**Elevating spiral slat conveyor**

**Who and why**
- Warehouses and packing halls that must lift cartons and totes to an overhead line without a break in the flow, where there is no room for a long incline.
- The goods ride on one endless belt of slats that climbs in a spiral.

**Goods and output**
- Cartons and totes up to 400 wide, 600 long and 350 mm tall.
- 35 a minute at 0.8 m spacing.
- Up to 700 kg on the belt, and 100 kg/m locally.
- 400 machines a year.

**Fits between**
- Infeed line 900 mm and discharge line 4000 mm above the floor. Goods leave a quarter turn to the right of the way they came.
- 470 mm between side guides on both lines.
- Four stock levelling legs, 508 to 610 mm high, each bolted on from below with two M12 at 90 mm.
- Plot 2.3 x 2.3 m, drive included; headroom 4.8 m.
- Supply from the line's panel: 460 V three-phase, 60 Hz, 3.5 A at most, and inputs for 110 V AC sensors.

**Duty and safety**
- Two shifts a day in a dry hall with cardboard dust.
- A loaded belt must not run back when power is off.
- A jam or a slack drive must stop the machine. One fitter must be able to ease a jam with hand tools.
- Drive bearings must be replaceable with the frame standing.

**Delivery**
- Travels lying down in a trailer 2.48 m wide and 2.65 m high inside.
- 1500 kg at most as shipped; raised on site by two forklifts, without a crane.

**Maker**
- A mid-sized conveyor builder with machining, sheet-metal, welding and finishing shops. Castings, forgings, mouldings, extrusions, rubber, springs and drive components come from trade suppliers.

# The design

**How steep, and how many turns**

The legs set the lines' heights, so the machine itself must lift 3100 mm. The quarter turn between infeed and discharge leaves 3.25, 4.25 or 5.25 turns. On a belt centreline of 650 mm radius, 3.25 turns climb at 12.8° and ask a friction coefficient of 0.23 under the cartons, more than I trust smooth slats to give. With 5.25 turns the discharge frame hangs only about 320 mm over the belt below it, and a 350 mm carton strikes it. I take 4.25 turns of 711 mm: 9.9°, friction 0.17, and about 430 mm at that tightest place. A radius of 550 mm would save floor but steepen the same pitch to 11.6°.

**A belt that must bend through 26 radians**

Drag on the inside of a curve compounds. A chain sliding at a coefficient of 0.2 would multiply its pull by e^(0.2 x 26.3), about 190 times. It has to roll. At 0.012 the factor is 1.4.

So the belt is a bought side-bow roller chain, ANSI 60, with sealed bearings on it: 19 mm ones carry the weight and 32 mm ones, level with the pins, take the side pull. At the motor's rated pull each side bearing carries 2460 / 650 x 76.2 = 290 N. They run in an extruded TPU profile that clips on the edge of 4.76 mm steel rails. The rail backs the groove's floor, and the track can be renewed from the coil.

Slats of glass-filled nylon snap on extended pins every 38.1 mm. There are 665 in the loop, or 266,000 a year, which calls for injection moulding. In each loop, 27 slats carry two nitrile pads for grip.

**Bringing the belt home**

The empty belt could return under the helix, but that adds another 17.6 m of curved track with its drag. I drop it straight down behind the discharge instead, round a tension wheel, through one flat quarter curve in the base, and up round the idler.

The tension wheel sits 1100 mm from the pivot of a swinging bar, loaded by a spring: 135 mm of compression x 3.6 N/mm = 490 N.

**Holding 33 arms at 33 heights**

Each arm stands 89 mm above the last and 45° further round. A welded steel tube would need every bracket placed by jig. A column with eight T-slots lets each arm slide to its height. A single 600 mm profile is too wide for ordinary presses, so the column is eight aluminium staves in two interlocking sections, about 230 and 280 mm wide, bolted to four steel hoops. At 3200 staves a year the dies are justified.

I design for 112 kg/m, 12% over the brief. One arm then carries 518 mm of belt and cartons, about 600 N. Its weakest section is the 38 mm of 6.35 mm plate under the belt. With half the load on the outer rail it sees 25 N/mm² in bending and 21 in torsion, 44 combined. All the load on that rail doubles this, still well below the yield of S235. That is the weight alone. The chain's side pull, up to 2460 / 650 x 518 = 1960 N at the top arm, is left out; how the rails and the arms' tabs share it has to be worked out before release.

The slats end 147 mm from the column, and a small carton that drifted inward would drop through. So an inner guard of 1.9 mm sheet runs in line with the inner skirts, 32 mm from the slats and up to 96 mm above them. Its eleven lengths are screwed to tabs bent out of the arms, and the lowest one also to the infeed. At the top the discharge's curled skirt takes over.

**Drive, backstop and jams**

I design for 816 kg, 17% over the brief. Lifting it takes 8000 N x sin 9.9° x 66.7 mm = 92 N m at the shaft. With drag I estimate 132 running and 148 starting. A 1.1 kW motor gives 120 N m, so I choose 1.5 kW through 23.22:1: 1500 x 0.86 / 7.85 rad/s = 164 N m at 75 rpm. It draws 2.9 A at 460 V. It sits at the top, where it pulls the loaded belt.

A motor brake would hold only through the gears, and nothing once the gearmotor is off. A sprag backstop on the drive shaft holds in either case. But it would also lock a jam tight, so its outer race sits in a slit band closed by one M10 screw. Easing the screw lets the band slip.

The gearmotor hangs on the shaft and rocks against a spring: 428 N x 447 mm = 191 N m, less the drive's own overhung weight. I expect it to lift at about 176 N m, above the rated torque. The arm then uncovers an inductive sensor. A second sensor watches the tension bar.

**Making it at 400 a year**

Side plates, arms, rails, skirts and covers are laser-cut from S235, and bent or rolled where they need it. This needs no press tools, and most holes arrive in place, ready for tapping. The helix's rails and guards are flat strips fed askew through the rolls. Welded frames and covers are powder-coated; small fittings are zinc-plated. Shafts, sprockets and tension wheel are C45, turned and milled, with hardened teeth. Chain, track, gearmotor, backstop, UCFL 206 bearings, conveyor rollers and sensors are bought.

**Putting it together, and lying it down**

1. Weld the base; bolt the staves to their hoops, with the nuts already in the slots.
2. Set the infeed and the tension corner, with its sensor, on the base.
3. Fit arms, rails and guards from below upward.
4. Add the return frame and the discharge, which a saddle ties to the column.
5. Press on the tracks, thread the chain and snap on the slats.
6. Fit rollers, covers, gearmotor and the overload sensor.
7. Bolt a wheeled stand to the column's top and skid posts with a timber to its base, then lower the machine.

**Check against the brief**

- Lift: met, 3454 - 355 = 3099 mm. With the 12.7 mm leg pads, legs set to 532 mm bring both lines to height. The pads take the legs' two M12 at 90 mm from below, and goods leave to the right, as asked.
- Goods: height and width met, with about 430 mm clear at the tightest place and 470 mm between skirts, 454 at the discharge tips, inside the next line's 470. Length to be tested: a carton 600 x 400 mm has to ride 17 mm inside the belt's centreline to clear the outer guard, which leaves it 18 mm to the inner guard, but only about 4 mm to the discharge's curled skirt, where that bulges toward the belt. A swollen carton uses that up, so the curl must move toward the column.
- Output: met, 0.523 m/s / 0.8 m = 39 a minute against 35.
- 700 kg on the belt: to be tested. The motor's margin rests on the rolling coefficient; near 0.02, with 816 kg aboard, I expect it to be used up.
- 100 kg/m: to be tested. The arms carry the weight easily; the chain's side pull on the rails, and slats and tracks under a one-sided load, still have to be proved.
- Plot: met, about 2070 x 1890 mm of 2300 x 2300. Headroom: met, 4430 of 4800 mm with a carton at the discharge, on the longest legs.
- Supply: met, 2.9 A of 3.5, and both sensors are for 110 V AC.
- No run-back: to be tested. The band should hold about 380 N m against 92 from the load.
- Stopping on a jam or a slack chain: to be tested when both sensors are set. The overload sensor lets go only at 225 to 260 N m; whether the motor reaches that on the panel's 3.5 A has to be worked out first, and the sensor raised in its slots, so that it lets go at less torque, if not.
- Easing a jam: not met. One socket should ease the band's screw, which is to be tested, but a loaded belt runs back while it is slack. Two things have to be worked out before release: how the eased band still holds the load's 92 N m, about a quarter of its full grip, however its friction varies; and where a hand tool can wind the belt back against it, since the shaft's outer end lies inside the gearmotor.
- Drive bearings: to be tested. The 30 mm journal leaves through a 32 mm slot in the outer side plate, once gearmotor, skirts, rollers and nose cover are off and the chain is parted.
- Trailer: met, 2370 of 2480 mm wide and 2111 of 2650 mm high.
- Two shifts a day in dust: to be tested; the bearings of chain and shafts are sealed.
- Mass: estimated at 1230 kg with shipping gear; to be weighed. Raising by two forklifts: to be tested.

One more open point and one hazard remain. The tension bar has 71 mm of chain to go as set. Load and run-in take about 30 of that, and the 41 left are only 0.16% of a 25.3 m loop, so a pair of slats and their links must come out early in service. How often, at two shifts a day, is still to be calculated and put to the buyer. The hazard is the backstop's band: once eased, it lets a loaded belt run back, and the model doesn't have the remedy yet.

design.py (build123d, millimetres) builds the pieces and their assembly, and ends with product, the parts list, where each made piece names the folder of its shop programs. Part 1 of 5:

FILE: design.py
"""Elevating spiral slat conveyor, 16 in slats on a 1300 centreline, 4.25 turns, lying on its shipping stand."""

from functools import cache
from math import acos, asin, atan, atan2, cos, degrees, hypot, pi, radians, sin, sqrt, tan

from build123d import *


# Sizes and places are those of the upright machine: Z along the column from the underside of the base,
# discharge at -X running toward +Y, infeed at -Y coming from +X. LAY lays it down on its stand.

# Stock
GA16, GA14, GA12, GA11, GA10 = 1.52, 1.9, 2.66, 3.04, 3.42
PLATE, PLATE_6, PLATE_8, PLATE_10, PLATE_13, PLATE_19 = 4.76, 6.35, 7.94, 9.53, 12.7, 19.05
HEAVY_BEND_R = 8  # inside radius of bends in plate over 6
BUSH_BORE, BUSH_D, BUSH_L, BUSH_COLLAR_D, BUSH_COLLAR = 16, 22, 25, 28, 3  # ISO 2795 flanged bush
CLEAR = {6: 6.6, 8: 9, 10: 11, 12: 13.5, 14: 14.5, 16: 18}

# Helix
BELT_R, RISE, STATIONS, STATION_ANGLE = 650, 711, 34, 45
INFEED_Z, DISCHARGE_Z = 355, 3454
STATION_DROP = RISE * STATION_ANGLE / 360
SLOPE = atan(RISE / (2 * pi * BELT_R))
RAMP_RISE = (DISCHARGE_Z - INFEED_Z - STATIONS * STATION_DROP) / 2
RAMP_R = RAMP_RISE / (1 - cos(SLOPE))
RAMP_RUN = RAMP_R * sin(SLOPE)
END_SPAN, MID_SPAN, TOP_RAIL_SPAN, RAIL_SPAN = 3, 4, 6, 7  # stations that a section of guard or rail spans
GUARD_R, GUARD_ABOVE, GUARD_BELOW, GUARD_NOSE = 887.5, 152, 140, (100, 62)
GUARD_SCREW_Z, SEAM_SCREW_Y = (-72, -124), 10
INNER_GUARD_R, INNER_GUARD_BELOW, INNER_GUARD_SCREW_Z, INNER_GUARD_SPAN = 414.6, 44, -28, 3  # in line with the inner skirts
LEAD_IN_L, LEAD_IN = 40, 1.2  # bevel at the ends of all wear strips

# Chain, ANSI 60 side-bow. Across the belt x points to the column, y along the travel, z from the pins to the deck
CHAIN_PITCH, CHAIN_ROLLER, CHAIN_INNER, CHAIN_OUTER, CHAIN_HEIGHT, CHAIN_PIN = 19.05, 11.91, 12.57, 22.8, 18, 5.96
LINK_T, LINK_H, PIN_REACH = 2.4, 15.6, 2.1  # outer plates and their extended pins
TAB_W, TAB_X, TAB_Z, STUD_D = (28, 20), 39, -12, 8  # the side bearing's tab and stud
TEETH, TOOTH_W, SPROCKET_TIP_D, SPROCKET_HUB_D, SPROCKET_HUB_W = 22, 11.7, 144, 60, 44
TOOTH_SEAT_R, TOOTH_FLANK, TOOTH_BEVEL, HUB_FILLET = CHAIN_ROLLER / 2 + 0.1, 25, (9, 2.4), 0.8
PITCH_R = CHAIN_PITCH / 2 / sin(pi / TEETH)
WRAP_R = TEETH * CHAIN_PITCH / (2 * pi)
WHEEL_D, WHEEL_W, WHEEL_X = 19, 6, 42  # carrying bearings 626
SIDE_WHEEL_D, SIDE_WHEEL_W, SIDE_WHEEL_X = 32, 10, 33.9  # side bearings 6201, level with the pins so that the chain's pull does not tilt the belt

# Slats
SLATS, SLAT_PITCH, SLAT_W, FIRST_SLAT_AT, SHOWN_SLATS = 665, 2 * CHAIN_PITCH, 406, -2.5, 12
HALF_TURN_SLATS = 54  # the helix's chain repeats in lengths of so many slats
DECK_Z, DECK_T, DECK_REAR, DECK_MID, DECK_END, DECK_NOSE_R = 33, 3, -18, 34.5, 25, 100
LIP_Z, LIP_T, LIP_KNEE, LIP_TIP, LIP_TIP_Z, LIP_TIP_T = 24, 2.5, 24.5, 32.5, 20.3, 1.5  # the lip droops to clear the next deck on a sprocket
NOTCH_X, NOTCH_Y, NOTCH_R = 43, 21.5, 3  # in the lip, for the next slat's legs
LIP = [(0, LIP_Z, LIP_T), (LIP_KNEE, LIP_Z, LIP_T), (LIP_TIP, LIP_TIP_Z, LIP_TIP_T)]
RIB_Z, RIB_T, RIB_FULL, RIB_END, ROOT_R = 19, 3, 70, 165, 0.8
LUG_X, LUG_T, LUG_W, LUG_Z, LUG_BARB = CHAIN_OUTER / 2, 3, 30.5, -5, 0.5
LUG_GAP_Y, LUG_DRAFT, EYE_LEG_Z, EYE_RAMP, EYE_PLAY = (-3, -0.5), 0.6, -9, 5, 0.1
LUG_SLIT, LUG_SLIT_Z, WEB_T, WEB_X, WEB_Y = 2, 14, 2.2, 33, 1
DECK_CHAMFER, SEAM_W, SEAM_DEPTH, LATCH_X, LATCH_Y = 0.6, 1.2, 1.6, 3.5, (4, 12)
KEEL_X, KEEL_T = (-3, 6.5), 0.8  # under the seam
RUNNER_X, RUNNER_Y = 198, (12, 25)  # sole under each end of the lip
GRIP_FIRST, GRIP_EVERY, PAD_X, PAD_Y, PAD_L, PAD_W, PAD_H = 12, 24, 66, 4.5, 35, 6, 1.2  # friction inserts
PAD_RIM, PAD_FOOT, PAD_FOOT_T, PAD_TIE = 1, 1, 2, (1.6, 1.1)
DRAFT = 1
SHAFT_DROP = DECK_Z + WRAP_R

# Rails and tracks
RAIL_X, RAIL_TOP, RAIL_BOTTOM, RAIL_SHORT, RAIL_SCREW_Z = 53.8, 10, -59, 50, -77
BASE_SLOPE, DIP_R, DIP_ANGLE = radians(5.5), 1000, radians(14)  # the belt spans free from the tension wheel down to a curved entry, which takes it at 0 to 9 degrees
CURVE_RELIEF, TAB_RELIEF = 0.3, 0.4  # a rail's hollow side bears on the ends of a chair, or of an arm's tab
CHAIR_H, CHAIR_LEG = 28, 19
TRACK_FACE, TRACK_BACK, TRACK_CROWN, TRACK_BOTTOM, TRACK_WALL = 40.6, 62.4, 18.2, -22, 3.5
GROOVE_FLOOR, GROOVE_TOP, GROOVE_BOTTOM, TRACK_PLAY, TRACK_PINCH = 50, 10.1, -9.6, 0.1, 0.5
TRACK_SCREW_Z, TRACK_SCREWS_AT = -8, {"infeed": 80, "discharge": 280, "return": 80, "dip": 0, "bottom": 400}  # at one end of each length, and where the belt hangs from it
TRACK_JOINT = 1  # between the two lengths on the helix
MOUTH_L, MOUTH_FLARE, SPAN_SAG = 40, 2, radians(3)  # lead-in where the bearings enter a track
DIP_LIP_Y = (-55, -37, -9)  # tip, knee and root of the lead-in on the base track's lip

# Column
COLUMN_R, COLUMN_TOP, STAVES, LAND_R, LAND_W = 300, 3614, 8, 299.6, 30
STAVE_WALL, STAVE_SEAM = 5, 1.5
LAP_W, LAP_BEAD, LAP_RIB, LAP_PLAY, LAP_ROOM = 30, 3, 4, 1, 2.5  # interlocking lap between two staves
SLOT_MOUTH, SLOT_LIP, SLOT_ROOM, SLOT_FLOOR_R, STAVE_HOLE = 11, 5, 20, 277, 10.5
HOOP_R, HOOP_H, MID_HOOP_Z = 272, 50.8, (1250, 2400)
END_BOLT_DROP, FOOT_HOLE_R = 33, 150
FOOT_SCREW_WAY = 18  # through the slot's lips, for a screw that sits on its floor
TOP_SEAM = (440, 115, 2)  # octagon: flats, corner, radius
TOP_HOLE_D, TOP_HOLE_PITCH = 13, (320, 236)
FORK_WINDOW = [(215, 45, 3), (215, 98, 3), (93, 98, 20), (93, 190, 10)]  # half the opening for a forklift's tine
SLOT_NUT_W, SLOT_NUT_END = 19.05, 15

# Arms: x outward from the column's axis, y downhill from the slot, z from the belt
ARM_Y, ARM_ROOT_Z, ARM_Z, ARM_KNEE, ARM_SCREW_Z = 29, (-33, -175), (-63, -140), 405, (-58, -148)
ARM_TIE_HOLES = ((358, -82), (332, -114))
ARM_T, ARM_TIP_W = PLATE_6, 22
ARM_TIP_R = sqrt((GUARD_R - GA14) ** 2 - ARM_TIP_W ** 2)
INNER_TAB_R, INNER_TAB_Z = sqrt((INNER_GUARD_R - GA14) ** 2 - ARM_TIP_W ** 2), (0, -42)  # for the inner guard

# Base
BASE_H, RING_R, RING_W, BEAM_W = 76.2, 915, 50.8, 101.6
OUTRIGGER_ANGLE, OUTRIGGER_L = 43, 310
RING_BOSS_D, RING_BOSS_L, WELD_CHAMFER = 25, 20, 3
LEG_PAD_L, LEG_PAD_W, LEG_BOLT_PITCH = 130, 44, 90
PAN_START_Y, PAN_PLAY, PAN_LIP, DRAIN_D, DRAIN_ANGLES = 25, 2, 25, 8, (15, 45, 75)  # floors under the low return
APRON_LEAD, APRON_LAP, APRON_EAR_Y = 2, 30, -100  # degrees that the apron starts before the flat curve, its lap on the guard, and where it passes behind the corner plate
RING_MID_R = RING_R - RING_W / 2
OUTRIGGER_R = sqrt(RING_R ** 2 - (RING_W / 2 - PLATE) ** 2)  # its side walls bear on the ring
BEAM_REACH = sqrt((RING_R - RING_W) ** 2 - (BEAM_W / 2) ** 2)

# Tangents: x across, y from the tangent point to the free end, z from the level belt
FRAME_X, SKIRT_X, FLANGE_X = 240, 235, 196
INSIDE_X = FRAME_X - PLATE
HEAD_Y, NOSE_L, INFEED_NOSE_L, KINK_Y = 812, 148, 104, 320
HEAD_FALL, INFEED_CLIMB = -44, 36  # of the frame's edge, from its kink to the helix
STRIP_Z, STRIP_T, STRIP_X, STRIP_SCREW_X, STRIP_SHORT = -16.5, 2, (188, 232), 214, 75
RAMP_STRIP_L, LEVEL_STRIP_L, STRIP_SCREW_END = 312, 410, 52
EDGE_Z = STRIP_Z - STRIP_T - GA12
SKIRT_Z, LOW_SKIRT_Z, SKIRT_TIP_Z, SKIRT_FLARE = 96, 22, 26, ((0, -40), (20, 52), (-8, 126))
CURL_Y, CURL_R, CURL_ANGLE = -70, 250, 55
HEAD_DEPTH, HEAD_HEEL, HEAD_CHIN = -152, -180, -213
TOE = (15, 40)  # where the infeed's plates leave their soles: beyond the idler, and how high
GUIDE_HOLES, INNER_GUIDE_HOLES = [(717, -40), (488, -40), (276, -54), (176, -85), (176, -132)], [(626, -40), (626, -104)]  # for guide rail brackets
SOLE_SCREW_X, BEAM_SCREW_Y = 214, 25
CROSS_Z, CROSS_GAP_Z, CROSS_SCREW_Y, CROSS_SCREW_Z = (-31, -105), -61, 55, (-41, -72)
CROSS_Y, LOWER_CROSS_Y, CROSS_LIP = (340, 682), 590, 40
SADDLE_Z, SADDLE_ANGLE, SADDLE_SCREW_Z, SADDLE_CORNER = (3234, 3498), 54, (-116, -48, 48, 116), 12
SADDLE_SLOT_L, SADDLE_SLOT_TURN = 28, 1  # its slots lie so many degrees nearer the box than the screws
BOX_W, BOX_H, BOX_Y, BOX_SCREW_Y, BOX_SCREW_Z, BOX_MARGIN = 203.2, 76.2, 105, 121, (-100, -132), 16
BOX_Z = sum(SADDLE_Z) / 2 - DISCHARGE_Z

# Shafts, discs, flange bearings UCFL 206, transition rollers
SHAFT_D, JOURNAL_D, SHOULDER_X, SHAFT_END_X, DRIVE_END_X = 35, 30, 160, 234, -470
SEAT_PLAY, JOURNAL_PLAY, END_THREAD_L, END_DRILL_L = 0.05, 0.02, 24, 29
SPROCKET_KEY, MOTOR_KEY = (10, 8, 40, 5), (8, 7, 100, 4)  # ISO 773: width, height, length, depth in the shaft
KEYWAY_DEPTH, KEYWAY_R, KEY_CHAMFER = 3.3, 0.5, 0.5
DISC_R, DISC_STEP_R, DISC_X, DISC_WALL, DISC_HOLE_D, DISC_HOLE_R = 98, 85, (172, 207, 230), 4, 14, 68
DISC_PLAY, KEY_HOLE_D, LIFT_SLOT_Y, LIFT_SLOT_W = 1, 10, 25, 32
DISC_RIBS, DISC_RIB_T, DISC_RIB_H, DISC_RIB_R, DISC_HUB_WALL, DISC_GATE = 8, 2.2, 12, 1, 2.6, (30.5, 3.5)
FLANGE_BEARING = "two-bolt flange bearing unit UCFL 206, sealed and greased for life"
UCFL_PITCH, UCFL_H, UCFL_FLANGE, UCFL_RING_D, UCFL_HOLE, SHAFT_HOLE = 117, 40.2, 13, 44.5, 16, 46
NUT_PLATE_R, NUT_PLATE_END_R, NUT_PLATE_BORE = 52, 16, 77
SET_SCREW_X, RING_SCREW_Z = 14.5, 35
BACKSTOP = "sprag backstop bearing unit, plain outer race 100, keyed bore 35, 600 N m, greased for life"
BACKSTOP_X, BACKSTOP_D, BACKSTOP_W, BACKSTOP_HUB_D, BACKSTOP_HUB_L, BACKSTOP_SCREW_X = -120, 100, 35, 55, 60, 24
LEVER_L, LEVER_W, LEVER_T, LEVER_Z, LEVER_PLAY = 125, 25, PLATE_19, 31, 1
BAND_R, BAND_PLAY, BAND_SLIT, BAND_LUG, RELEASE_AT = 62, 0.1, 3, 12, (-74, -38)  # the lever's slit band, and its screw
ROLLER_L, AXLE_L = 450, 484
SMALL_ROLLER, LARGE_ROLLER = (30, 8, 86), (40, 11, 125)  # tube, hexagon axle, distance beyond the shaft
HOLDER_X, HOLDER_L, HOLDER_Z, SHELF_Y, SHELF_Z = (236, 274), 30, (-44, -5), 64, -66  # a roller's fork, and the shelf that it stands on
JACK_X = sum(HOLDER_X) / 2
NOSE_COVER_Y, NOSE_COVER_Z, NOSE_SCREW_Y, NOSE_SCREW_Z = (108, 149), (-211, -40, -20), 124, (-100, -185)
INFEED_COVER_Y, INFEED_EAR_Z, INFEED_SCREW_Y = (73, 107), -86, 84
SPARE_ROLLER_Y, SPARE_CLIP_Y, SPARE_CLIP_Z, SPARE_CLIP_REACH = 405, 430, HEAD_DEPTH + 12, 56

# Gearmotor and overload arm: from the drive shaft, x toward the column, z toward the motor
GEARMOTOR, SHAFT_SPEED = "helical-worm gear motor 1.5 kW, 230/460 V three-phase, 23.22:1, hollow shaft 30", 450  # degrees a second
MOTOR_AMPS = 5.8  # at 230 V
GEARBOX_X, GEARBOX_FACE, GEARBOX_BOLT_R, MOTOR_Y, MOTOR_AF, MOTOR_TOP = -405, 80, 65, -26, 176, 423
GEARBOX_SIDE, GEARBOX_BOSS_D, GEARBOX_SEAL_D, HOLLOW_SHAFT_D, GEARBOX_THREAD_L = 68, 156, 100, 65, 22
CAP_BORE, CAP_TIGHT, CAP_H, SEAL_RIBS = 45, 0.3, 10, 18  # the rubber cover in the hollow shaft's end, and the seal round it
COVER_Y, COVER_SCREW_Z, FOOT_Y, WORM_Y, CASE_RIB_Y, EYE_AT = 80, (-68, -29, 10, 49, 86), -140, -100, (6, -22, -50), (58, 111)
MOTOR_FLANGE_Z, SHIELD_Z, STATOR_Z, COWL_Z, COWL_BEAD_Z, COWL_TAPER_Z = 123, 174, 196, 353, 375, 392
MOTOR_FLANGE_D, MOTOR_FLANGE_T, MOTOR_NECK_D, STATOR_D, FIN_PITCH, FIN_T, GRILLE_AF = 160, 22, 124, 144, 12.3, 3, 122
TERMINAL_Y, TERMINAL_Z, TERMINAL_W, ELBOW_AT, ELBOW_D, ELBOW_L = (66, 101), 310, 108, (-28, 88, 240), 27, 36
ELBOW_BORE, INLET_THREAD_D, INLET_THREAD_L, MOTOR_LEAD_L = 18, 20, 10, 30  # M20 x 1.5 cable entry
TORQUE_X = GEARBOX_X + GEARBOX_FACE
TORQUE_PLATE_W, TORQUE_ARM_W, TORQUE_BOLT_Y, TORQUE_BOLT_Z = 156, 140, (-192, -221), 57
SPRING_X, SPRING_Y, STOP_Y, FIXED_EAR_Z, ARM_EAR_Z = -353, -447, -416, -88, TORQUE_ARM_W / 2 + HEAVY_BEND_R
OVERLOAD_SPRING_D, OVERLOAD_SPRING_L, OVERLOAD_SPRING_COILS, OVERLOAD_SPRING_WIRE, ROCK = 32, 135, 12, 4.7, 2.5
OVERLOAD_SPRING_FREE = 156  # 430 N as fitted: the arm lifts at 176 N m, its sensor lets go at 225 to 260, and is wholly bare at the stop
CUP_D, CUP_L, CUP_COLLAR, CUP_SPIGOT, CUP_SOCKET, CUP_BORE = 20, 26, 3, 12, 16, 12.2
STOP_TUBE_D, STOP_TUBE_WALL, STOP_SLOT_L, SPACER_D, SPACER_WALL = 16, 4, 18, 20, 5
STOP_TUBE_BORE, STOP_TUBE_THREAD = 12, 32
STOP_TUBE_L = ARM_EAR_Z / cos(radians(ROCK)) - FIXED_EAR_Z + (STOP_Y - STOP_TUBE_D / 2) * tan(radians(ROCK)) + 0.05
YOKE_X, YOKE_BOLT_Y, YOKE_BOLT_Z, YOKE_TOP, TORQUE_PLATE_HOLE = TORQUE_X + 2, (STOP_Y, -475), -40, 76, 80
SENSOR_HEAD_Z, SENSOR_PLUG_X, SENSOR_PLUG_L, CABLE_D, CABLE_CLIP_REACH = 57, 33, 26, 6, 12
SOCKET_D, SOCKET_THREAD = 12, (20, 27)  # M12 x 1 connector, IEC 61076-2-101
SENSOR_D, SENSOR_GAP, OVERLOAD_SENSOR_AT, SENSOR_WEB_Z, SENSOR_FLANGE_X = 18, 3, (-251, TORQUE_ARM_W / 2), 108, -350
SENSOR_BRACKET_W, SENSOR_FOOT_Y, SENSOR_SCREW_Y, SENSOR_SCREW_Z = 92, (-326, -166), (-180, -312), 55
HEAD_CLIP_AT, CORNER_CLIP_AT = (90, -138), (317, 307)
EARTH_AT = (330, 130)  # for the frame's own earth lead, on a masked spot

# Return frame: x across, y and z as the machine's
RETURN_Y = HEAD_Y + WRAP_R
CHANNEL_BACK_Y, CHANNEL_KNEE_Y, CHANNEL_Z, CHANNEL_SCREW_Y = 962, 855, (480, 2466, 3239), (871, 945)
RUNG_W, RUNG_L, RUNG_SCREW_X, RUNG_Z = 50.8, 380, 176, (700, 1930, 3160)
RUNG_Y = RETURN_Y + RAIL_BOTTOM - PLATE_10
TONGUE_Y, TONGUE_L, TONGUE_SCREW = (858, 956), 65, 17
CHANNEL_LIP, SPLICE_L, SPLICE_SCREW_Z, CHANNEL_HOLE_AT = 26, 290, ((21, 93, 130), (21, 93)), (915, 3060)
PIVOT_EAR, LID_SLOPE, LID_FRONT_Y, LID_HOLE_D = 28, 4, 40, 70  # corner frame and its lid
COVER_EAR, COVER_SCREWS_AT = 40, ((940, 120), (940, 440))
RETURN_SCREW_X, RETURN_SCREW_Z, RETURN_SLOT_L = 226, range(525, 3200, 890), 11

# Tensioner: y along the bar from its pivot
# From 6 degrees to level the bar takes up 108 of chain, more than a pair of slats (76). The chain is cut to length on the machine, to the nearest slat (38.1),
# so that neither its own tolerance nor the helix's costs stroke. As set it has 71 to go before the sensor lets go: 5 for a full load, 25 for run-in, 41 for wear.
# Each time it comes level, a pair of slats is taken out with their links.
BAR, BAR_H, BAR_L, BAR_SET, BAR_TOP = 38.1, 50.8, 1018, 4.2, 6
TENSION_WHEEL_AT, ROD_PIN_AT, FLAG_Y, FLAG_X, FLAG_Z = (1100, -51), (1000, 46), 750, -215, 60
SLACK_TRIP, SENSOR_SET = 0.6, 4  # the flag's edge crosses the sensor's axis at this angle of the bar, and frees it 0.3 lower; slots set both sensors up or down
CHEEK_LAP, CHEEK_H, CHEEK_R, FLAG_W, ROD_LUG_W, ROD_LUG_HOLE = 90, 24, 22, 60, 32, 12.2
ROD_BRACKET_W, ROD_BRACKET_R, ROD_BRACKET_LIP, ROD_BRACKET_SCREW_X, ROD_HOLE = 100, 12, 32, 22, 13
PIVOT_TUBE_D, PIVOT_TUBE_BORE, PIVOT_TUBE_L, ROD_L, SLEEVE_D, SLEEVE_COLLAR = 30, 21, 464, 370, 40, 6
WHEEL_BORE, WHEEL_SEAT_D, WHEEL_SEAT_W, WHEEL_SHOULDER_D, WHEEL_HUB_D, SHIM = 15, 35, 11, 30, 52, 1  # two bearings 6202
WHEEL_SEAT_BORE = WHEEL_SEAT_D - 0.02  # N7, as the outer rings turn
WHEEL_SEAT_FILLET, WHEEL_RACE_D, WHEEL_RING_CHAMFER = 0.5, 21.5, 0.6
WHEEL_SPACER = (WHEEL_BORE + 1, 20, BAR - 2 * (WHEEL_SEAT_W + SHIM))
AXLE_HEAD_D, AXLE_HEAD_H, AXLE_FLATS, AXLE_THREAD_L, AXLE_RELIEF_D, AXLE_RELIEF_W = 24, 6, 19, 20, 9.4, 3
TENSION_SPRING_FREE, TENSION_SPRING_COILS, TENSION_SPRING_WIRE = 275, 14, 5  # 490 N as fitted: 560 N in the chain, and still 290 with the bar level
TENSION_SPRING_D, TENSION_SPRING_L, SPRING_SEAT_Z, ROD_DOWN, ROD_UP = 55, 140, 85, 73.4, 31.6

# Shipping stand and skid: x and y as the machine's, z from the column's top
STRAP_L, STRAP_W, STRAP_PITCH, STRAP_HOLES, SPINE_Y = 508, 82, 205, (78, 119, 200), (-270, 472)
POST, POST_TOP, POST_HOLE = 76.2, 508, 60
SILL_L, SILL_Y, BRACE, BRACE_TOP_Y, BRACE_END_X = 2370, -1030, 63.5, -60, 1160
STRUT_X, STRUT_DEPTH = 806, 50.8
CASTER_X, CASTER_Y, CASTER_D, CASTER_W, FORK_L, FORK_HOLE = 980, -1116, 76.2, 126, 89, 16.5
CASTER_CHAMFER = 3
STRAP_HOLE_D, SILL_HOLE_D, SILL_HOLE_X = 20, 14, (946, 998, 1050)
STAND_FACE = PLATE_19 + POST
CASTER_Z = STAND_FACE - POST / 2
SKID_X, SKID_TOP, SKID_CLAMP_BOLT_Y, SKID_CLAMP_W, SKID_CLAMP_Y, COACH_SCREW_AT = 848, 500, 70, 68, (-95, 20), (58, -30)
SKID_SPARE_HOLE_Y = (162, 406)
TIMBER_L, TIMBER_W, TIMBER_H, TIMBER_EDGE, TIMBER_PILOT, SKID_FOOT = 2340, 140, 89, 4, 6.5, (150, 120)
TILT = 1.8  # the base end lies lower

X, Y, Z = Vector(1, 0, 0), Vector(0, 1, 0), Vector(0, 0, 1)
SIDES, RAIL_SIDES = (-1, 1), ("Inner", "Outer")
UP, DOWN = (Align.CENTER, Align.CENTER, Align.MIN), (Align.CENTER, Align.CENTER, Align.MAX)
CUT = Mode.SUBTRACT


# ---------------------------------------------------------------- places

def facing(point, way):
    """A place whose z points that way: a screw's head, a nut's free face."""
    way = Vector(way)
    return Plane(point, x_dir=X if abs(way.X) < 1e-9 else Z.cross(way), z_dir=way).location


def behind(grip):
    """From under a screw's head to the place of its nut."""
    return Pos(0, 0, -grip) * Rot(180, 0, 0)


def within(frame, places):
    return [frame * p for p in places]


def station(k):
    """Where the belt crosses a slot of the column, counted down from the discharge."""
    return Rot(0, 0, 180 + k * STATION_ANGLE) * Pos(0, 0, DISCHARGE_Z - RAMP_RISE - k * STATION_DROP)


LAY = Pos(0, -CASTER_Z, CASTER_D / 2) * Rot(90 - TILT, 0, 0) * Pos(0, -CASTER_Y, -COLUMN_TOP - CASTER_Z)
HEAD = Pos(-BELT_R, 0, DISCHARGE_Z)
INFEED = Pos(0, -BELT_R, INFEED_Z) * Rot(0, 0, -90)
CORNER = Pos(-BELT_R, 0, 0)
STAND = Pos(0, 0, COLUMN_TOP)
SLOTS = [Rot(0, 0, k * STATION_ANGLE) for k in range(STAVES)]

# The idler stands where a whole number of slats closes the loop
HELIX_L = STATIONS * STATION_DROP / sin(SLOPE)
BASE_SPAN = (HEAD_Y - (DIP_R - WRAP_R) * sin(BASE_SLOPE)) / cos(BASE_SLOPE)
WHEEL_RISE = BASE_SPAN * sin(BASE_SLOPE) + (DIP_R - WRAP_R) * (1 - cos(BASE_SLOPE))
TAKE_UP = WHEEL_RISE + HEAD_Y - BASE_SPAN - (DIP_R - WRAP_R) * BASE_SLOPE
IDLER_Y = (SLATS * SLAT_PITCH + TAKE_UP - HELIX_L - (DISCHARGE_Z - INFEED_Z) - pi * (2 * WRAP_R + BELT_R / 2)) / 2 - (RAMP_R * SLOPE - RAMP_RUN) - HEAD_Y
DRIVE = HEAD * Pos(0, HEAD_Y, -SHAFT_DROP)
IDLER = INFEED * Pos(0, IDLER_Y, -SHAFT_DROP)
SHAFTS = (DRIVE, IDLER)
TENSION_WHEEL = CORNER * Pos(0, HEAD_Y, INFEED_Z - SHAFT_DROP + WHEEL_RISE)
TENSION_BAR = TENSION_WHEEL * Rot(BAR_SET, 0, 0) * Pos(0, -TENSION_WHEEL_AT[0], -TENSION_WHEEL_AT[1])
ROD = Pos((TENSION_BAR * Pos(0, *ROD_PIN_AT)).position)
TIMBER = LAY.inverse() * Pos(0, (LAY * Pos(0, -RING_R, -POST / 2)).position.Y, TIMBER_H)

# The belt's circuit from the top of the idler: name, kind, length, radius
RUNS = [
    ("infeed", "straight", IDLER_Y - RAMP_RUN, 0),
    ("sag", "wrap", RAMP_R * SLOPE, -RAMP_R),
    ("spiral", "helix", HELIX_L, BELT_R),
    ("crest", "wrap", RAMP_R * SLOPE, RAMP_R),
    ("discharge", "straight", HEAD_Y - RAMP_RUN, 0),
    ("head", "wrap", WRAP_R * pi / 2, WRAP_R),
    ("return", "straight", DISCHARGE_Z - INFEED_Z - WHEEL_RISE, 0),
    ("corner", "wrap", WRAP_R * (pi / 2 - BASE_SLOPE), WRAP_R),
    ("base", "straight", BASE_SPAN, 0),
    ("dip", "wrap", DIP_R * BASE_SLOPE, DIP_R),
    ("curve", "curve", BELT_R * pi / 2, BELT_R),
    ("bottom", "straight", IDLER_Y, 0),
    ("tail", "wrap", WRAP_R * pi, WRAP_R),
]
RUN = {name: sizes for name, *sizes in RUNS}
# Lengths of track: their runs, and what is left off at each end
TRACKS = {
    "lower": (["infeed", "sag", "spiral"], (RAIL_SHORT, (HELIX_L + TRACK_JOINT) / 2)),
    "upper": (["spiral", "crest", "discharge"], ((HELIX_L + TRACK_JOINT) / 2, RAIL_SHORT)),
    "return": (["return"], (RAIL_SHORT, RAIL_SHORT)),
    "base": (["dip", "curve", "bottom"], (DIP_R * (BASE_SLOPE - DIP_ANGLE), RAIL_SHORT)),
}


def advance(run, s):
    """The belt's place s further along a run."""
    kind, _, r = RUN[run]
    if kind == "straight":
        return Pos(0, s, 0)
    if kind == "wrap":
        return Pos(0, 0, -r) * Rot(-degrees(s / r), 0, 0) * Pos(0, 0, r)
    climb = SLOPE if kind == "helix" else 0
    return Rot(-degrees(climb), 0, 0) * Pos(r, 0, s * sin(climb)) * Rot(0, 0, -degrees(s * cos(climb) / r)) * Pos(-r, 0, 0) * Rot(degrees(climb), 0, 0)


def run_axis(run):
    """The line that a run slides along or turns about, seen from its start."""
    kind, _, r = RUN[run]
    return {"straight": Axis.Y, "wrap": Axis((0, 0, -r), X if r < 0 else -X), "curve": Axis((r, 0, 0), -Z), "helix": Axis((r, 0, 0), (0, -sin(SLOPE), -cos(SLOPE)))}[kind]


def lay_out_belt():
    """Where each run starts, which slats go most of the next pitch on it, and where each slat stands."""
    starts, slats, places, start, done, loop = {}, {}, {}, IDLER * Pos(0, 0, WRAP_R) * Rot(0, 0, 180), 0, SLATS * SLAT_PITCH
    for name, _, length, _ in RUNS:
        distances = [FIRST_SLAT_AT + k * SLAT_PITCH - done for k in range(SLATS)]
        starts[name] = start
        slats[name] = [k for k, s in enumerate(distances) if 0 <= s + SLAT_PITCH / 2 < length]
        places |= {k: start * advance(name, s % loop) for k, s in enumerate(distances) if s % loop < length}
        start, done = start * advance(name, length), done + length
    return starts, slats, [places[k] for k in range(SLATS)]


RUN_START, RUN_SLATS, SLAT_PLACES = lay_out_belt()
GRIP_SLATS = range(GRIP_FIRST, SLATS - GRIP_FIRST, GRIP_EVERY)
PLAIN_SLATS = [k for k in range(SLATS) if k not in GRIP_SLATS]
HALF_TURNS = [RUN_START["spiral"] * advance("spiral", n * HALF_TURN_SLATS * SLAT_PITCH) for n in range(len(RUN_SLATS["spiral"]) // HALF_TURN_SLATS)]


def chain_lengths(run):
    """The outer plates in each length of a run's chain, as (slat, side). The helix's lengths meet in connecting links, to which each brings one plate."""
    plates, long = [(k, s) for k in RUN_SLATS[run] for s in SIDES], 2 * HALF_TURN_SLATS
    cuts = list(range(len(plates) % long // 2, len(plates), long)) if run == "spiral" else []
    return [plates[first:last] for first, last in zip([0, *cuts], [*cuts, None])]


# Helix: sections of guard and rail as (first station, span), and their screws
ARMS = range(1, STATIONS)
SECTIONS = [(0, END_SPAN), *[(k, MID_SPAN) for k in range(END_SPAN, STATIONS - END_SPAN, MID_SPAN)], (STATIONS - END_SPAN, END_SPAN)]
END_SECTIONS, MID_SECTIONS = ([station(k) for k, span in SECTIONS if span == length] for length in (END_SPAN, MID_SPAN))
RAIL_SECTIONS = [(0, TOP_RAIL_SPAN), *[(k, RAIL_SPAN) for k in range(TOP_RAIL_SPAN, STATIONS, RAIL_SPAN)]]
RAIL_STARTS = [station(k) for k, _ in RAIL_SECTIONS]
INNER_STARTS = range(1, STATIONS, INNER_GUARD_SPAN)  # stations where a length of the inner guard starts; above the first one the head's skirt curls in
GUARD_TIE = Pos(BELT_R + INSIDE_X, 0, sum(GUARD_SCREW_Z) / 2)
INNER_GUARD_TIE = station(STATIONS) * Pos(BELT_R - INSIDE_X, 0, INNER_GUARD_SCREW_Z)
INNER_RAIL_R = BELT_R - RAIL_X - PLATE
OUTER_RAIL_R = BELT_R + RAIL_X + CURVE_RELIEF


def track_screws(run, side):
    """Through a track's back leg into its rail, from the run's start."""
    return [advance(run, s) * facing((side * TRACK_BACK, 0, TRACK_SCREW_Z), side * X) for name, s in TRACK_SCREWS_AT.items() if name == run]


def fixings(span):
    """A section is screwed downhill of its first station and uphill of all the others."""
    return [(Rot(0, 0, k * STATION_ANGLE) * Pos(0, 0, -k * STATION_DROP), -SEAM_SCREW_Y if k else SEAM_SCREW_Y) for k in range(span + 1)]


def rail_screw(y, outer):
    z = RAIL_SCREW_Z - y * tan(SLOPE)
    return facing((OUTER_RAIL_R + PLATE, y, z), X) if outer else facing((INNER_RAIL_R - CURVE_RELIEF, y, z), -X)


def rail_screws(span, outer):
    return [at * rail_screw(y, outer) for at, y in fixings(span)]


def helix_rail_screws(first, span):
    """At an arm the screws go outward from between the rails, into its tabs; at the ends of the helix inward, into a chair."""
    return [station(first) * screw * (behind(PLATE + CURVE_RELIEF) if first + k in ARMS else Pos()) for outer in (0, 1) for k, screw in enumerate(rail_screws(span, outer))]


def guard_screws(span):
    return [at * facing((GUARD_R, y, z), X) for at, y in fixings(span) for z in GUARD_SCREW_Z]


def inner_guard_screws():
    return [at * facing((INNER_GUARD_R, y, INNER_GUARD_SCREW_Z), X) for at, y in fixings(INNER_GUARD_SPAN)]


GUARD_SCREWS = [station(k) * screw for k, span in SECTIONS for screw in guard_screws(span)]
GUARD_SCREWS[-5::2] = APRON_SCREWS = [at * Pos(0, 0, GA16) for at in GUARD_SCREWS[-5::2]]  # the last three of the lower row also hold the apron
APRON = station(STATIONS - (90 + APRON_LEAD) / STATION_ANGLE)
INNER_GUARD_SCREWS = [station(k) * screw for k in INNER_STARTS for screw in inner_guard_screws()]
INNER_GUARD_SCREWS[-1] = INNER_GUARD_SCREWS[-1] * behind(GA14 + TAB_RELIEF)  # the last one goes outward, into the tie on the infeed
CHAIR = Pos(BELT_R, 0, RAIL_SCREW_Z)
TURNED_OVER = CHAIR * Rot(180, 0, 0) * CHAIR.inverse()
LOWER_BELT_Z = INFEED_Z - 2 * SHAFT_DROP
# Where curved rails meet straight ones, as stations whose +y is the straight side
RAIL_JOINTS = {
    "head": station(0) * TURNED_OVER,
    "infeed": station(STATIONS),
    "base": Rot(0, 0, 180) * Pos(0, 0, LOWER_BELT_Z) * Rot(180, 0, 0),
    "bottom": Rot(0, 0, 270) * Pos(0, 0, LOWER_BELT_Z - 2 * RAIL_SCREW_Z),
}
CURVE_RAIL_SCREWS = [[RAIL_JOINTS[name] * rail_screw(-SEAM_SCREW_Y, outer) for name in ("base", "bottom")] for outer in (0, 1)]
ARM_SCREWS = [facing((LAND_R + ARM_T, 0, z), X) for z in ARM_SCREW_Z]

# Column
STAVE_Z = (BASE_H + PLATE_13, COLUMN_TOP - PLATE_13)
END_BOLT_Z = (BASE_H + END_BOLT_DROP, COLUMN_TOP - END_BOLT_DROP)
HOOP_BOLT_Z = END_BOLT_DROP - PLATE_13
TOP_BOLTS = [at * facing((LAND_R, 0, END_BOLT_Z[1]), X) for at in SLOTS]
UNDER_LIPS = Pos(LAND_R - SLOT_LIP, 0, 0)
OUTRIGGERS = [Rot(0, 0, angle) * Pos(OUTRIGGER_R, 0, 0) for angle in (180 - OUTRIGGER_ANGLE, 270 + OUTRIGGER_ANGLE)]
LEG_PADS = [at * Pos(RING_MID_R, 0, 0) for at in SLOTS[1::2]]
LEG_BOLTS = [facing((0, s * LEG_BOLT_PITCH / 2, -PLATE_13), -Z) for s in SIDES]
SADDLE = Rot(0, 0, 180 - STATION_ANGLE / 2) * Pos(0, 0, sum(SADDLE_Z) / 2)
SADDLE_SLOTS = [Rot(0, 0, s * STATION_ANGLE / 2) for s in SIDES]
SADDLE_SCREWS = [at * facing((COLUMN_R + PLATE_6, 0, z), X) for at in SADDLE_SLOTS for z in SADDLE_SCREW_Z]
SADDLE_BOX = HEAD * Pos(FRAME_X + PLATE_10, BOX_Y, BOX_Z)
BOX_SCREWS = [facing((INSIDE_X, BOX_Y + s * BOX_SCREW_Y, z), -X) for s in SIDES for z in BOX_SCREW_Z]

# Cross members, in the frame of their module
LEVEL_CROSS = [Pos(0, y + CROSS_SCREW_Y, 0) * Rot(0, 0, 180) for y in CROSS_Y]
LOWER_CROSS = [Pos(0, y, 0) * Rot(0, 180, 0) for y in (0, LOWER_CROSS_Y)]
HEAD_CROSS = [Pos(0, 0, HEAD_FALL), *LEVEL_CROSS]
INFEED_CROSS = [Pos(0, 0, INFEED_CLIMB - 9), *LEVEL_CROSS, *within(Pos(0, 0, -2 * SHAFT_DROP), LOWER_CROSS)]
CORNER_CROSS = within(Pos(0, 0, LOWER_BELT_Z), LOWER_CROSS[:1])
LADDERS = ((HEAD, HEAD_CROSS), (INFEED, INFEED_CROSS), (CORNER, CORNER_CROSS))
RAIL_PAIR = [Pos(s * (RAIL_X + PLATE / 2), 0, 0) for s in SIDES]


def under_yoke(screw):
    """One screw of the head's cross members is a long one that also holds the spring yoke."""
    offset = ((DRIVE * YOKE_BOLTS[-1]).inverse() * screw).position
    return hypot(offset.X, offset.Y) < 1 and abs(offset.Z) < FRAME_X


def cross_screws(members, side):
    return [at * facing((s * FRAME_X, CROSS_SCREW_Y, z), s * X) for at in members for s in SIDES for z in CROSS_SCREW_Z if (at * Pos(s, 0, 0)).position.X * side > 0]


def sole_screws(side, outer, z):
    """Where the sole of a side plate crosses beam, ring or outrigger."""
    r = BELT_R + (SOLE_SCREW_X if outer else -SOLE_SCREW_X)
    return [Pos(side * SOLE_SCREW_X, y, z + PLATE) for y in (sqrt(RING_MID_R ** 2 - r ** 2), r * tan(radians(OUTRIGGER_ANGLE)) if outer else BEAM_SCREW_Y)]


def strip_places(climb, side):
    """The level and the sloping wear strip, each by the middle of its row of screws."""
    kink = Pos(side * STRIP_SCREW_X, KINK_Y, EDGE_Z)
    top = Pos(0, 0, STRIP_Z - EDGE_Z) * Rot(0, 0, 90 - 90 * side)
    return [kink * Pos(0, 3 + LEVEL_STRIP_L / 2, 0) * top, kink * Rot(-degrees(atan(climb / KINK_Y)), 0, 0) * Pos(0, -3 - RAMP_STRIP_L / 2, 0) * top]


def strip_screws(climb, side):
    return [at * Pos(0, s * (length / 2 - STRIP_SCREW_END), 0) for at, length in zip(strip_places(climb, side), (LEVEL_STRIP_L, RAMP_STRIP_L)) for s in SIDES]


def bearing_bolts(side):
    return [facing((side * FRAME_X, s * UCFL_PITCH / 2, 0), side * X) for s in SIDES]


def nose_screws(side, y=NOSE_SCREW_Y, x=FRAME_X):
    return [facing((side * x, y, SHAFT_DROP + z), side * X) for z in NOSE_SCREW_Z]


def infeed_cover_screws(side):
    return nose_screws(side, INFEED_SCREW_Y, FRAME_X + GA12)


def jack_screw(side, roller, z):
    return Pos(side * JACK_X, roller[2], SHAFT_DROP + z)


def jacks(z):
    return [shaft * jack_screw(s, roller, z) for shaft, roller in END_ROLLERS for s in SIDES]


def roller_place(roller):
    return facing((0, roller[2], SHAFT_DROP - roller[0] / 2), X)


TANGENTS = ((HEAD, HEAD_FALL), (INFEED, INFEED_CLIMB))
ON_SHAFT = Plane.YZ.location  # a turned piece lies along x, its keyway toward y
BACKSTOP_SEAT = DRIVE * Pos(BACKSTOP_X, 0, 0) * ON_SHAFT
RELEASE_SCREW = facing((*RELEASE_AT, 0), -Y)
BEARING_SEATS = [Plane((s * INSIDE_X, 0, 0), x_dir=-s * Y, z_dir=-s * X).location for s in SIDES]  # their set screws point up
BEARINGS = [shaft * seat for shaft in SHAFTS for seat in BEARING_SEATS]
SOLE_SCREWS = [frame * screw for frame, outer in ((CORNER, -1), (INFEED, 1)) for s in SIDES for screw in sole_screws(s, s == outer, BASE_H - frame.position.Z)]
SPARE_CLIPS = [HEAD * Plane((x, SPARE_CLIP_Y, SPARE_CLIP_Z), x_dir=-Y, z_dir=X).location for x in (-INSIDE_X, FRAME_X)]
END_ROLLERS = ((DRIVE, SMALL_ROLLER), (IDLER, SMALL_ROLLER), (DRIVE, LARGE_ROLLER))
ROLLERS, ROLLER_FORKS = [shaft * roller_place(roller) for shaft, roller in END_ROLLERS], jacks(HOLDER_Z[0])
SPARE_ROLLERS = [clip * facing((SPARE_CLIP_Y - SPARE_ROLLER_Y, SPARE_CLIP_REACH, roller[0] / 2 + 1), X) for clip, roller in zip(SPARE_CLIPS, (LARGE_ROLLER, SMALL_ROLLER))]
WHEEL_BEARINGS = [TENSION_WHEEL * facing((s * WHEEL_SPACER[2] / 2, 0, 0), s * X) for s in SIDES]
PIVOT_BUSHES = [facing((0, 0, s * PIVOT_TUBE_L / 2), s * Z) for s in SIDES]
WHEEL_AXLE = TENSION_WHEEL * facing((BAR / 2 + PLATE_6, 0, 0), X)
CLEVIS_PIN = ROD * facing((12, 0, 0), X)
SPRING_SEAT = ROD * Pos(0, 0, SPRING_SEAT_Z)

# Overload arm, from the drive shaft
GEARBOX = DRIVE * Pos(GEARBOX_X, 0, 0)
ELBOW_MOUTH = facing(Vector(ELBOW_AT) + X * ELBOW_L, X)
SPRING_FOOT, STOP_FOOT = (DRIVE * Pos(SPRING_X, y, FIXED_EAR_Z) for y in (SPRING_Y, STOP_Y))
SPRING_HEAD = SPRING_FOOT * Pos(0, 0, OVERLOAD_SPRING_L)
OVER_ARM_EAR = Pos(0, 0, ARM_EAR_Z + PLATE_6 - FIXED_EAR_Z)
GEARBOX_BOLTS = [Rot(90 * k, 0, 0) * facing((TORQUE_X + PLATE_6, GEARBOX_BOLT_R, 0), X) for k in range(4)]
TORQUE_BOLTS = [facing((TORQUE_X - PLATE_6, TORQUE_BOLT_Y[0], s * TORQUE_BOLT_Z), -X) for s in SIDES]
YOKE_BOLTS = [facing((YOKE_X, y, z), -X) for y, z in (*[(y, YOKE_BOLT_Z) for y in YOKE_BOLT_Y], (CROSS_Y[0] - HEAD_Y, SHAFT_DROP + CROSS_SCREW_Z[0]))]
SENSOR_BRACKET_SCREWS = [facing((-FRAME_X - GA11, y, SENSOR_SCREW_Z), -X) for y in SENSOR_SCREW_Y]
OVERLOAD_SENSOR = Plane((TORQUE_X - PLATE_6 - SENSOR_GAP, *OVERLOAD_SENSOR_AT), x_dir=-Z, z_dir=-X).location
SLACK_SENSOR = Plane(TENSION_BAR.position + Vector(FLAG_X - SENSOR_GAP, FLAG_Y, FLAG_Z + FLAG_Y * sin(radians(SLACK_TRIP))), x_dir=-Z, z_dir=-X).location
SENSORS = [DRIVE * OVERLOAD_SENSOR, SLACK_SENSOR]
SENSOR_SOCKET = facing((0, 0, SENSOR_HEAD_Z), X)
SENSOR_WALLS = [(OVERLOAD_SENSOR.position.X - SENSOR_FLANGE_X + GA11, GA11), (FLAG_X - SENSOR_GAP + FRAME_X, PLATE)]  # outer face and thickness
CABLE_CLIPS = [Plane(at.position, x_dir=Y, z_dir=-X).location for at in (HEAD * Pos(-FRAME_X, *HEAD_CLIP_AT), CORNER * Pos(-FRAME_X, *CORNER_CLIP_AT))]
EARTH_SCREW = CORNER * facing((-FRAME_X, *EARTH_AT), -X)

# Return frame
CHANNEL_X, LID_BACK_Y, CORNER_TOP = FRAME_X + GA12, RUNG_Y - GA12, CHANNEL_Z[0] - 2
CHANNELS = [CORNER * Pos(0, RETURN_Y, z) for z in CHANNEL_Z[:2]]


def tongue_screws(side, z):
    return [facing((side * CHANNEL_X, y, z), side * X) for y in CHANNEL_SCREW_Y]


def splice_screws(side):
    rows = zip(CHANNEL_SCREW_Y, SPLICE_SCREW_Z)
    return [facing((side * CHANNEL_X, y, CHANNEL_Z[1] + s * z), side * X) for y, row in rows for z in row for s in SIDES]

def rung_screws(side):
    """Those of the two lower rungs also hold the corner's lid."""
    return [facing((side * RUNG_SCREW_X, LID_BACK_Y - GA16 * (z in RUNG_Z[:2]), z), -Y) for z in RUNG_Z]


def cover_screws(side):
    return [facing((side * (FRAME_X + GA16), y, z), side * X) for y, z in COVER_SCREWS_AT]


def return_screws(side):
    return [facing((side * RETURN_SCREW_X, CHANNEL_BACK_Y + GA16, z), Y) for z in RETURN_SCREW_Z]


def lid_z(y):
    """The top edge of the corner plates, which slopes under the helix."""
    return CORNER_TOP - (LID_BACK_Y - y) * tan(radians(LID_SLOPE))


TONGUE_SCREW_Z = (CHANNEL_Z[0] + TONGUE_SCREW, CHANNEL_Z[2] - TONGUE_SCREW)
ROD_BRACKET_SCREWS = [CORNER * facing((s * ROD_BRACKET_SCREW_X, RUNG_Y - PLATE_8, RUNG_Z[0]), -Y) for s in SIDES]

# Stand and skid
STAND_BOLTS = [Pos(s * STRAP_HOLES[-1], y, PLATE_19) for y in (0, STRAP_PITCH) for s in SIDES]
BRACE_TOP_X = POST / 2 + 4
BRACE_ANGLE = atan2(BRACE_TOP_Y - SILL_Y - POST - 5.5, BRACE_END_X - BRACE_TOP_X)
BRACE_L = (BRACE_END_X - BRACE_TOP_X) / cos(BRACE_ANGLE)
STRUT_H = BRACE_TOP_Y - (STRUT_X - BRACE_TOP_X) * tan(BRACE_ANGLE) - PLATE_6 / cos(BRACE_ANGLE) - SILL_Y - PLATE_6
BRACES = [Pos(s * BRACE_TOP_X, BRACE_TOP_Y, STAND_FACE + PLATE_6) * Rot(0, 0, -s * degrees(BRACE_ANGLE)) * Pos(s * BRACE_L / 2, 0, 0) for s in SIDES]
CASTERS = [Pos(s * CASTER_X, CASTER_Y, CASTER_Z) for s in SIDES]
FORK_X = CASTER_W / 2 + BUSH_COLLAR + 0.4
SILL = STAND * Pos(0, SILL_Y, STAND_FACE)
CASTER_BOLTS = [STAND * caster * facing((FORK_X + PLATE_6, 0, 0), X) for caster in CASTERS]
SKID_BOLT_Y = sqrt(RING_MID_R ** 2 - SKID_X ** 2)
COACH_SCREWS = [Pos(s * COACH_SCREW_AT[0], s * COACH_SCREW_AT[1], PLATE_6) for s in SIDES]
SKID_HEEL_Y = Plane(TIMBER).offset(PLATE_6).intersect(Axis.Y).Y
SKID_FEET = [TIMBER * Pos(s * SKID_X, 0, 0) for s in SIDES]


def skid_bolts(side, rows=(-SKID_BOLT_Y, SKID_BOLT_Y)):
    return [facing((side * SKID_X, y, -PLATE_6), -Z) for y in rows]


# ---------------------------------------------------------------- features

def outline(points):
    """A face through corners (u, v) or rounded corners (u, v, radius)."""
    corners, runs = [Vector(*p[:2]) for p in points], []
    for k, p in enumerate(points):
        here = corners[k]
        if len(p) == 2:
            runs.append([here])
            continue
        back, on = (corners[k - 1] - here).normalized(), (corners[(k + 1) % len(points)] - here).normalized()
        half = acos(back.dot(on)) / 2
        runs.append([here + back * (p[2] / tan(half)), here + (back + on).normalized() * (p[2] / sin(half) - p[2]), here + on * (p[2] / tan(half))])
    edges = []
    for run, following in zip(runs, runs[1:] + runs[:1]):
        if len(run) == 3:
            edges.append(Edge.make_three_point_arc(*run))
        if (run[-1] - following[0]).length > 1e-6:
            edges.append(Edge.make_line(run[-1], following[0]))
    return Face(Wire(edges))


def rect(u0, u1, v0, v1, radius=0):
    return [(u, v, radius) if radius else (u, v) for u, v in ((u0, v0), (u1, v0), (u1, v1), (u0, v1))]


def octagon(flats, corner, radius, centre=0):
    a, b = flats / 2, flats / 2 - corner
    return [(u, v + centre, radius) for u, v in ((a, -b), (a, b), (b, a), (-b, a), (-a, b), (-a, -b), (-b, -a), (b, -a))]


def bend_radius(t):
    return t if t < 6 else HEAVY_BEND_R


def bent(line, t):
    """Corners of a sheet's section along its middle line; a bend has the usual inside radius unless its point gives one."""
    points = [Vector(*p[:2]) for p in line]
    ways = [(b - a).normalized() for a, b in zip(points, points[1:])]
    faces = {1: [], -1: []}
    for given, point, before, after in zip(line, points, ways[:1] + ways, ways + ways[-1:]):
        across, turn = Z.cross(before + after) / (1 + before.dot(after)), before.cross(after).Z
        for side, face in faces.items():
            corner = point + across * (side * t / 2)
            radius = (given[2] if len(given) == 3 else bend_radius(t)) + t * (turn * side < 0)
            face.append((corner.X, corner.Y, radius) if abs(turn) > 1e-6 else (corner.X, corner.Y))
    return faces[1] + faces[-1][::-1]


def prism(axis, points, start, end, mode=Mode.ADD):
    """Extrudes an outline along an axis; it is given in (y, z) for "x", (x, z) for "y" and (x, y) for "z"."""
    plane, way = {"x": (Plane.YZ, X), "y": (Plane.XZ, Y), "z": (Plane.XY, Z)}[axis]
    extrude(Pos(way * start) * (plane * outline(points)), abs(end - start), dir=way * (end - start), mode=mode)


def drafted(points, start, end, draft=DRAFT, mode=Mode.ADD):
    """Extrudes an outline in (x, y) from one height to another, narrowing by the draft."""
    pull = Z * (end - start)
    body = Solid.extrude(Pos(0, 0, start) * outline(points), pull)
    add(body.draft(body.faces().filter_by(Axis.Z, reverse=True), Plane((0, 0, start), z_dir=pull), draft), mode=mode)


def turned(points, mode=Mode.ADD, angle=360):
    """Revolves an outline in (r, z) about z."""
    revolve(Plane.XZ * outline(points), Axis.Z, angle, mode=mode)


def boss(places, d, height, mode=Mode.ADD):
    with Locations(*places):
        Cylinder(d / 2, height, align=UP, mode=mode)


def hexagons(places, flats, height, mode=Mode.ADD):
    with BuildSketch(*places, mode=Mode.PRIVATE) as heads:
        RegularPolygon(flats / 2, 6, major_radius=False)
    extrude(heads.sketch, height, mode=mode)


def pad(axis, points, start, end, radius):
    """A prism of a casting: the edges of both its ends are rounded."""
    with BuildPart(mode=Mode.PRIVATE) as body:
        prism(axis, points, start, end)
        ends = body.faces().sort_by(Axis((0, 0, 0), {"x": X, "y": Y, "z": Z}[axis]))
        fillet(ends[0].edges() + ends[-1].edges(), radius)
    add(body.part)


def drill(places, d, depth=20):
    """Holes under the heads of screws."""
    boss([p * Pos(0, 0, -depth) for p in places], d, depth + 1, CUT)


def slot(places, d, length, depth=20, angle=0):
    """Slots under the heads of screws, along each place's x or at an angle to it."""
    with BuildSketch(*[p * Pos(0, 0, 1) for p in places], mode=Mode.PRIVATE) as slots:
        SlotOverall(length, d, rotation=angle)
    extrude(slots.sketch, -depth - 1, mode=CUT)


def flange(start, end, out, turn, t, reach):
    """A flange bent square to a sheet. start to end is the outside corner line, out the way the sheet was heading,
    turn the way the flange goes, reach its outside length. The flat ends t and the bend's radius short of the line."""
    start, end = Vector(start), Vector(end)
    section = outline(bent([(-t - bend_radius(t), t / 2), (-t / 2, t / 2), (-t / 2, reach)], t))
    extrude(Plane(start, x_dir=out, z_dir=Vector(out).cross(turn)) * section, (end - start).length, dir=end - start)


def box_tube(axis, u0, u1, v0, v1, wall, start, end):
    prism(axis, rect(u0, u1, v0, v1, 2 * wall), start, end)
    prism(axis, rect(u0 + wall, u1 - wall, v0 + wall, v1 - wall, wall), start, end, CUT)


def rolled_band(r, t, bottom, top, angle, pitch=RISE):
    """A strip rolled to radius r that falls by the pitch in a turn."""
    fall, past = pitch / 360, 9
    turned(rect(r, r + t, bottom - angle * fall - 10, top + 10), angle=angle)
    lowest = Rot(0, 0, angle + past) * Pos(0, 0, -(angle + past) * fall)
    path = lowest * Edge.make_helix(pitch, (angle + 2 * past) * fall, r, lefthand=True)
    sweep(lowest * (Plane.XZ * outline(rect(r - 5, r + t + 5, bottom, top))), path, is_frenet=True, mode=Mode.INTERSECT)


def along_belt(points, runs, short=(0, 0), cuts=None):
    """Sweeps a section of the belt along runs, from the first one's start; short is left off at its two ends. The helix is swept in lengths of about a quarter turn.
    cuts gives for each run what is cut from it, seen from its start."""
    lengths, at = [], Pos()
    for run in runs:
        kind, length, r = RUN[run]
        first, last = short[0] * (run == runs[0]), length - short[1] * (run == runs[-1])
        section, places = advance(run, first) * (Plane.XZ * outline(points)), [Pos()]
        if kind == "straight":
            swept = Solid.extrude(section, Y * (last - first))
        elif kind == "helix":
            count = round(4 * (last - first) * sin(SLOPE) / RISE)
            step = (last - first) / count
            path = Rot(-degrees(SLOPE), 0, 0) * Pos(r, 0, 0) * Rot(0, 0, 180) * Edge.make_helix(RISE, step * sin(SLOPE), r, lefthand=True)
            swept, places = Solid.sweep(Plane.XZ * outline(points), path, is_frenet=True), [advance(run, first + k * step) for k in range(count)]
        else:
            swept = Solid.revolve(section, degrees((last - first) / abs(r)), run_axis(run))
        if cuts and cuts[run]:
            swept = swept.cut(*cuts[run]).solid()
        lengths += [at * place * swept for place in places]
        at = at * advance(run, length)
    add(lengths[0].fuse(*lengths[1:], glue=True) if lengths[1:] else lengths, clean=False)


# ---------------------------------------------------------------- standard parts

HEX = {6: (10, 4, 5.2), 8: (13, 5.3, 6.8), 10: (16, 6.4, 8.4), 12: (18, 7.5, 10.8), 14: (21, 8.8, 12.8), 16: (24, 10, 14.8), 18: (24, 0, 4)}  # flats, head, nut
FLANGE_HEAD = {6: (10, 6.6, 14.2, 1.1), 10: (15, 9.2, 22.3, 1.5), 16: (21, 14.4, 35, 2.4)}  # flats, head, flange, its rim
BUTTON_HEAD, STRIP_WASHER = (10.5, 3.3, 4), (18, 1.6)  # M6: across, high, key
COLUMN_WASHER = (30, 2.5)


@cache
def make_bolt(d, length):
    """ISO 4017."""
    with BuildPart() as p:
        with BuildSketch():
            RegularPolygon(HEX[d][0] / 2, 6, major_radius=False)
        extrude(amount=HEX[d][1])
        Cylinder(d / 2, length, align=DOWN)
    return p.part
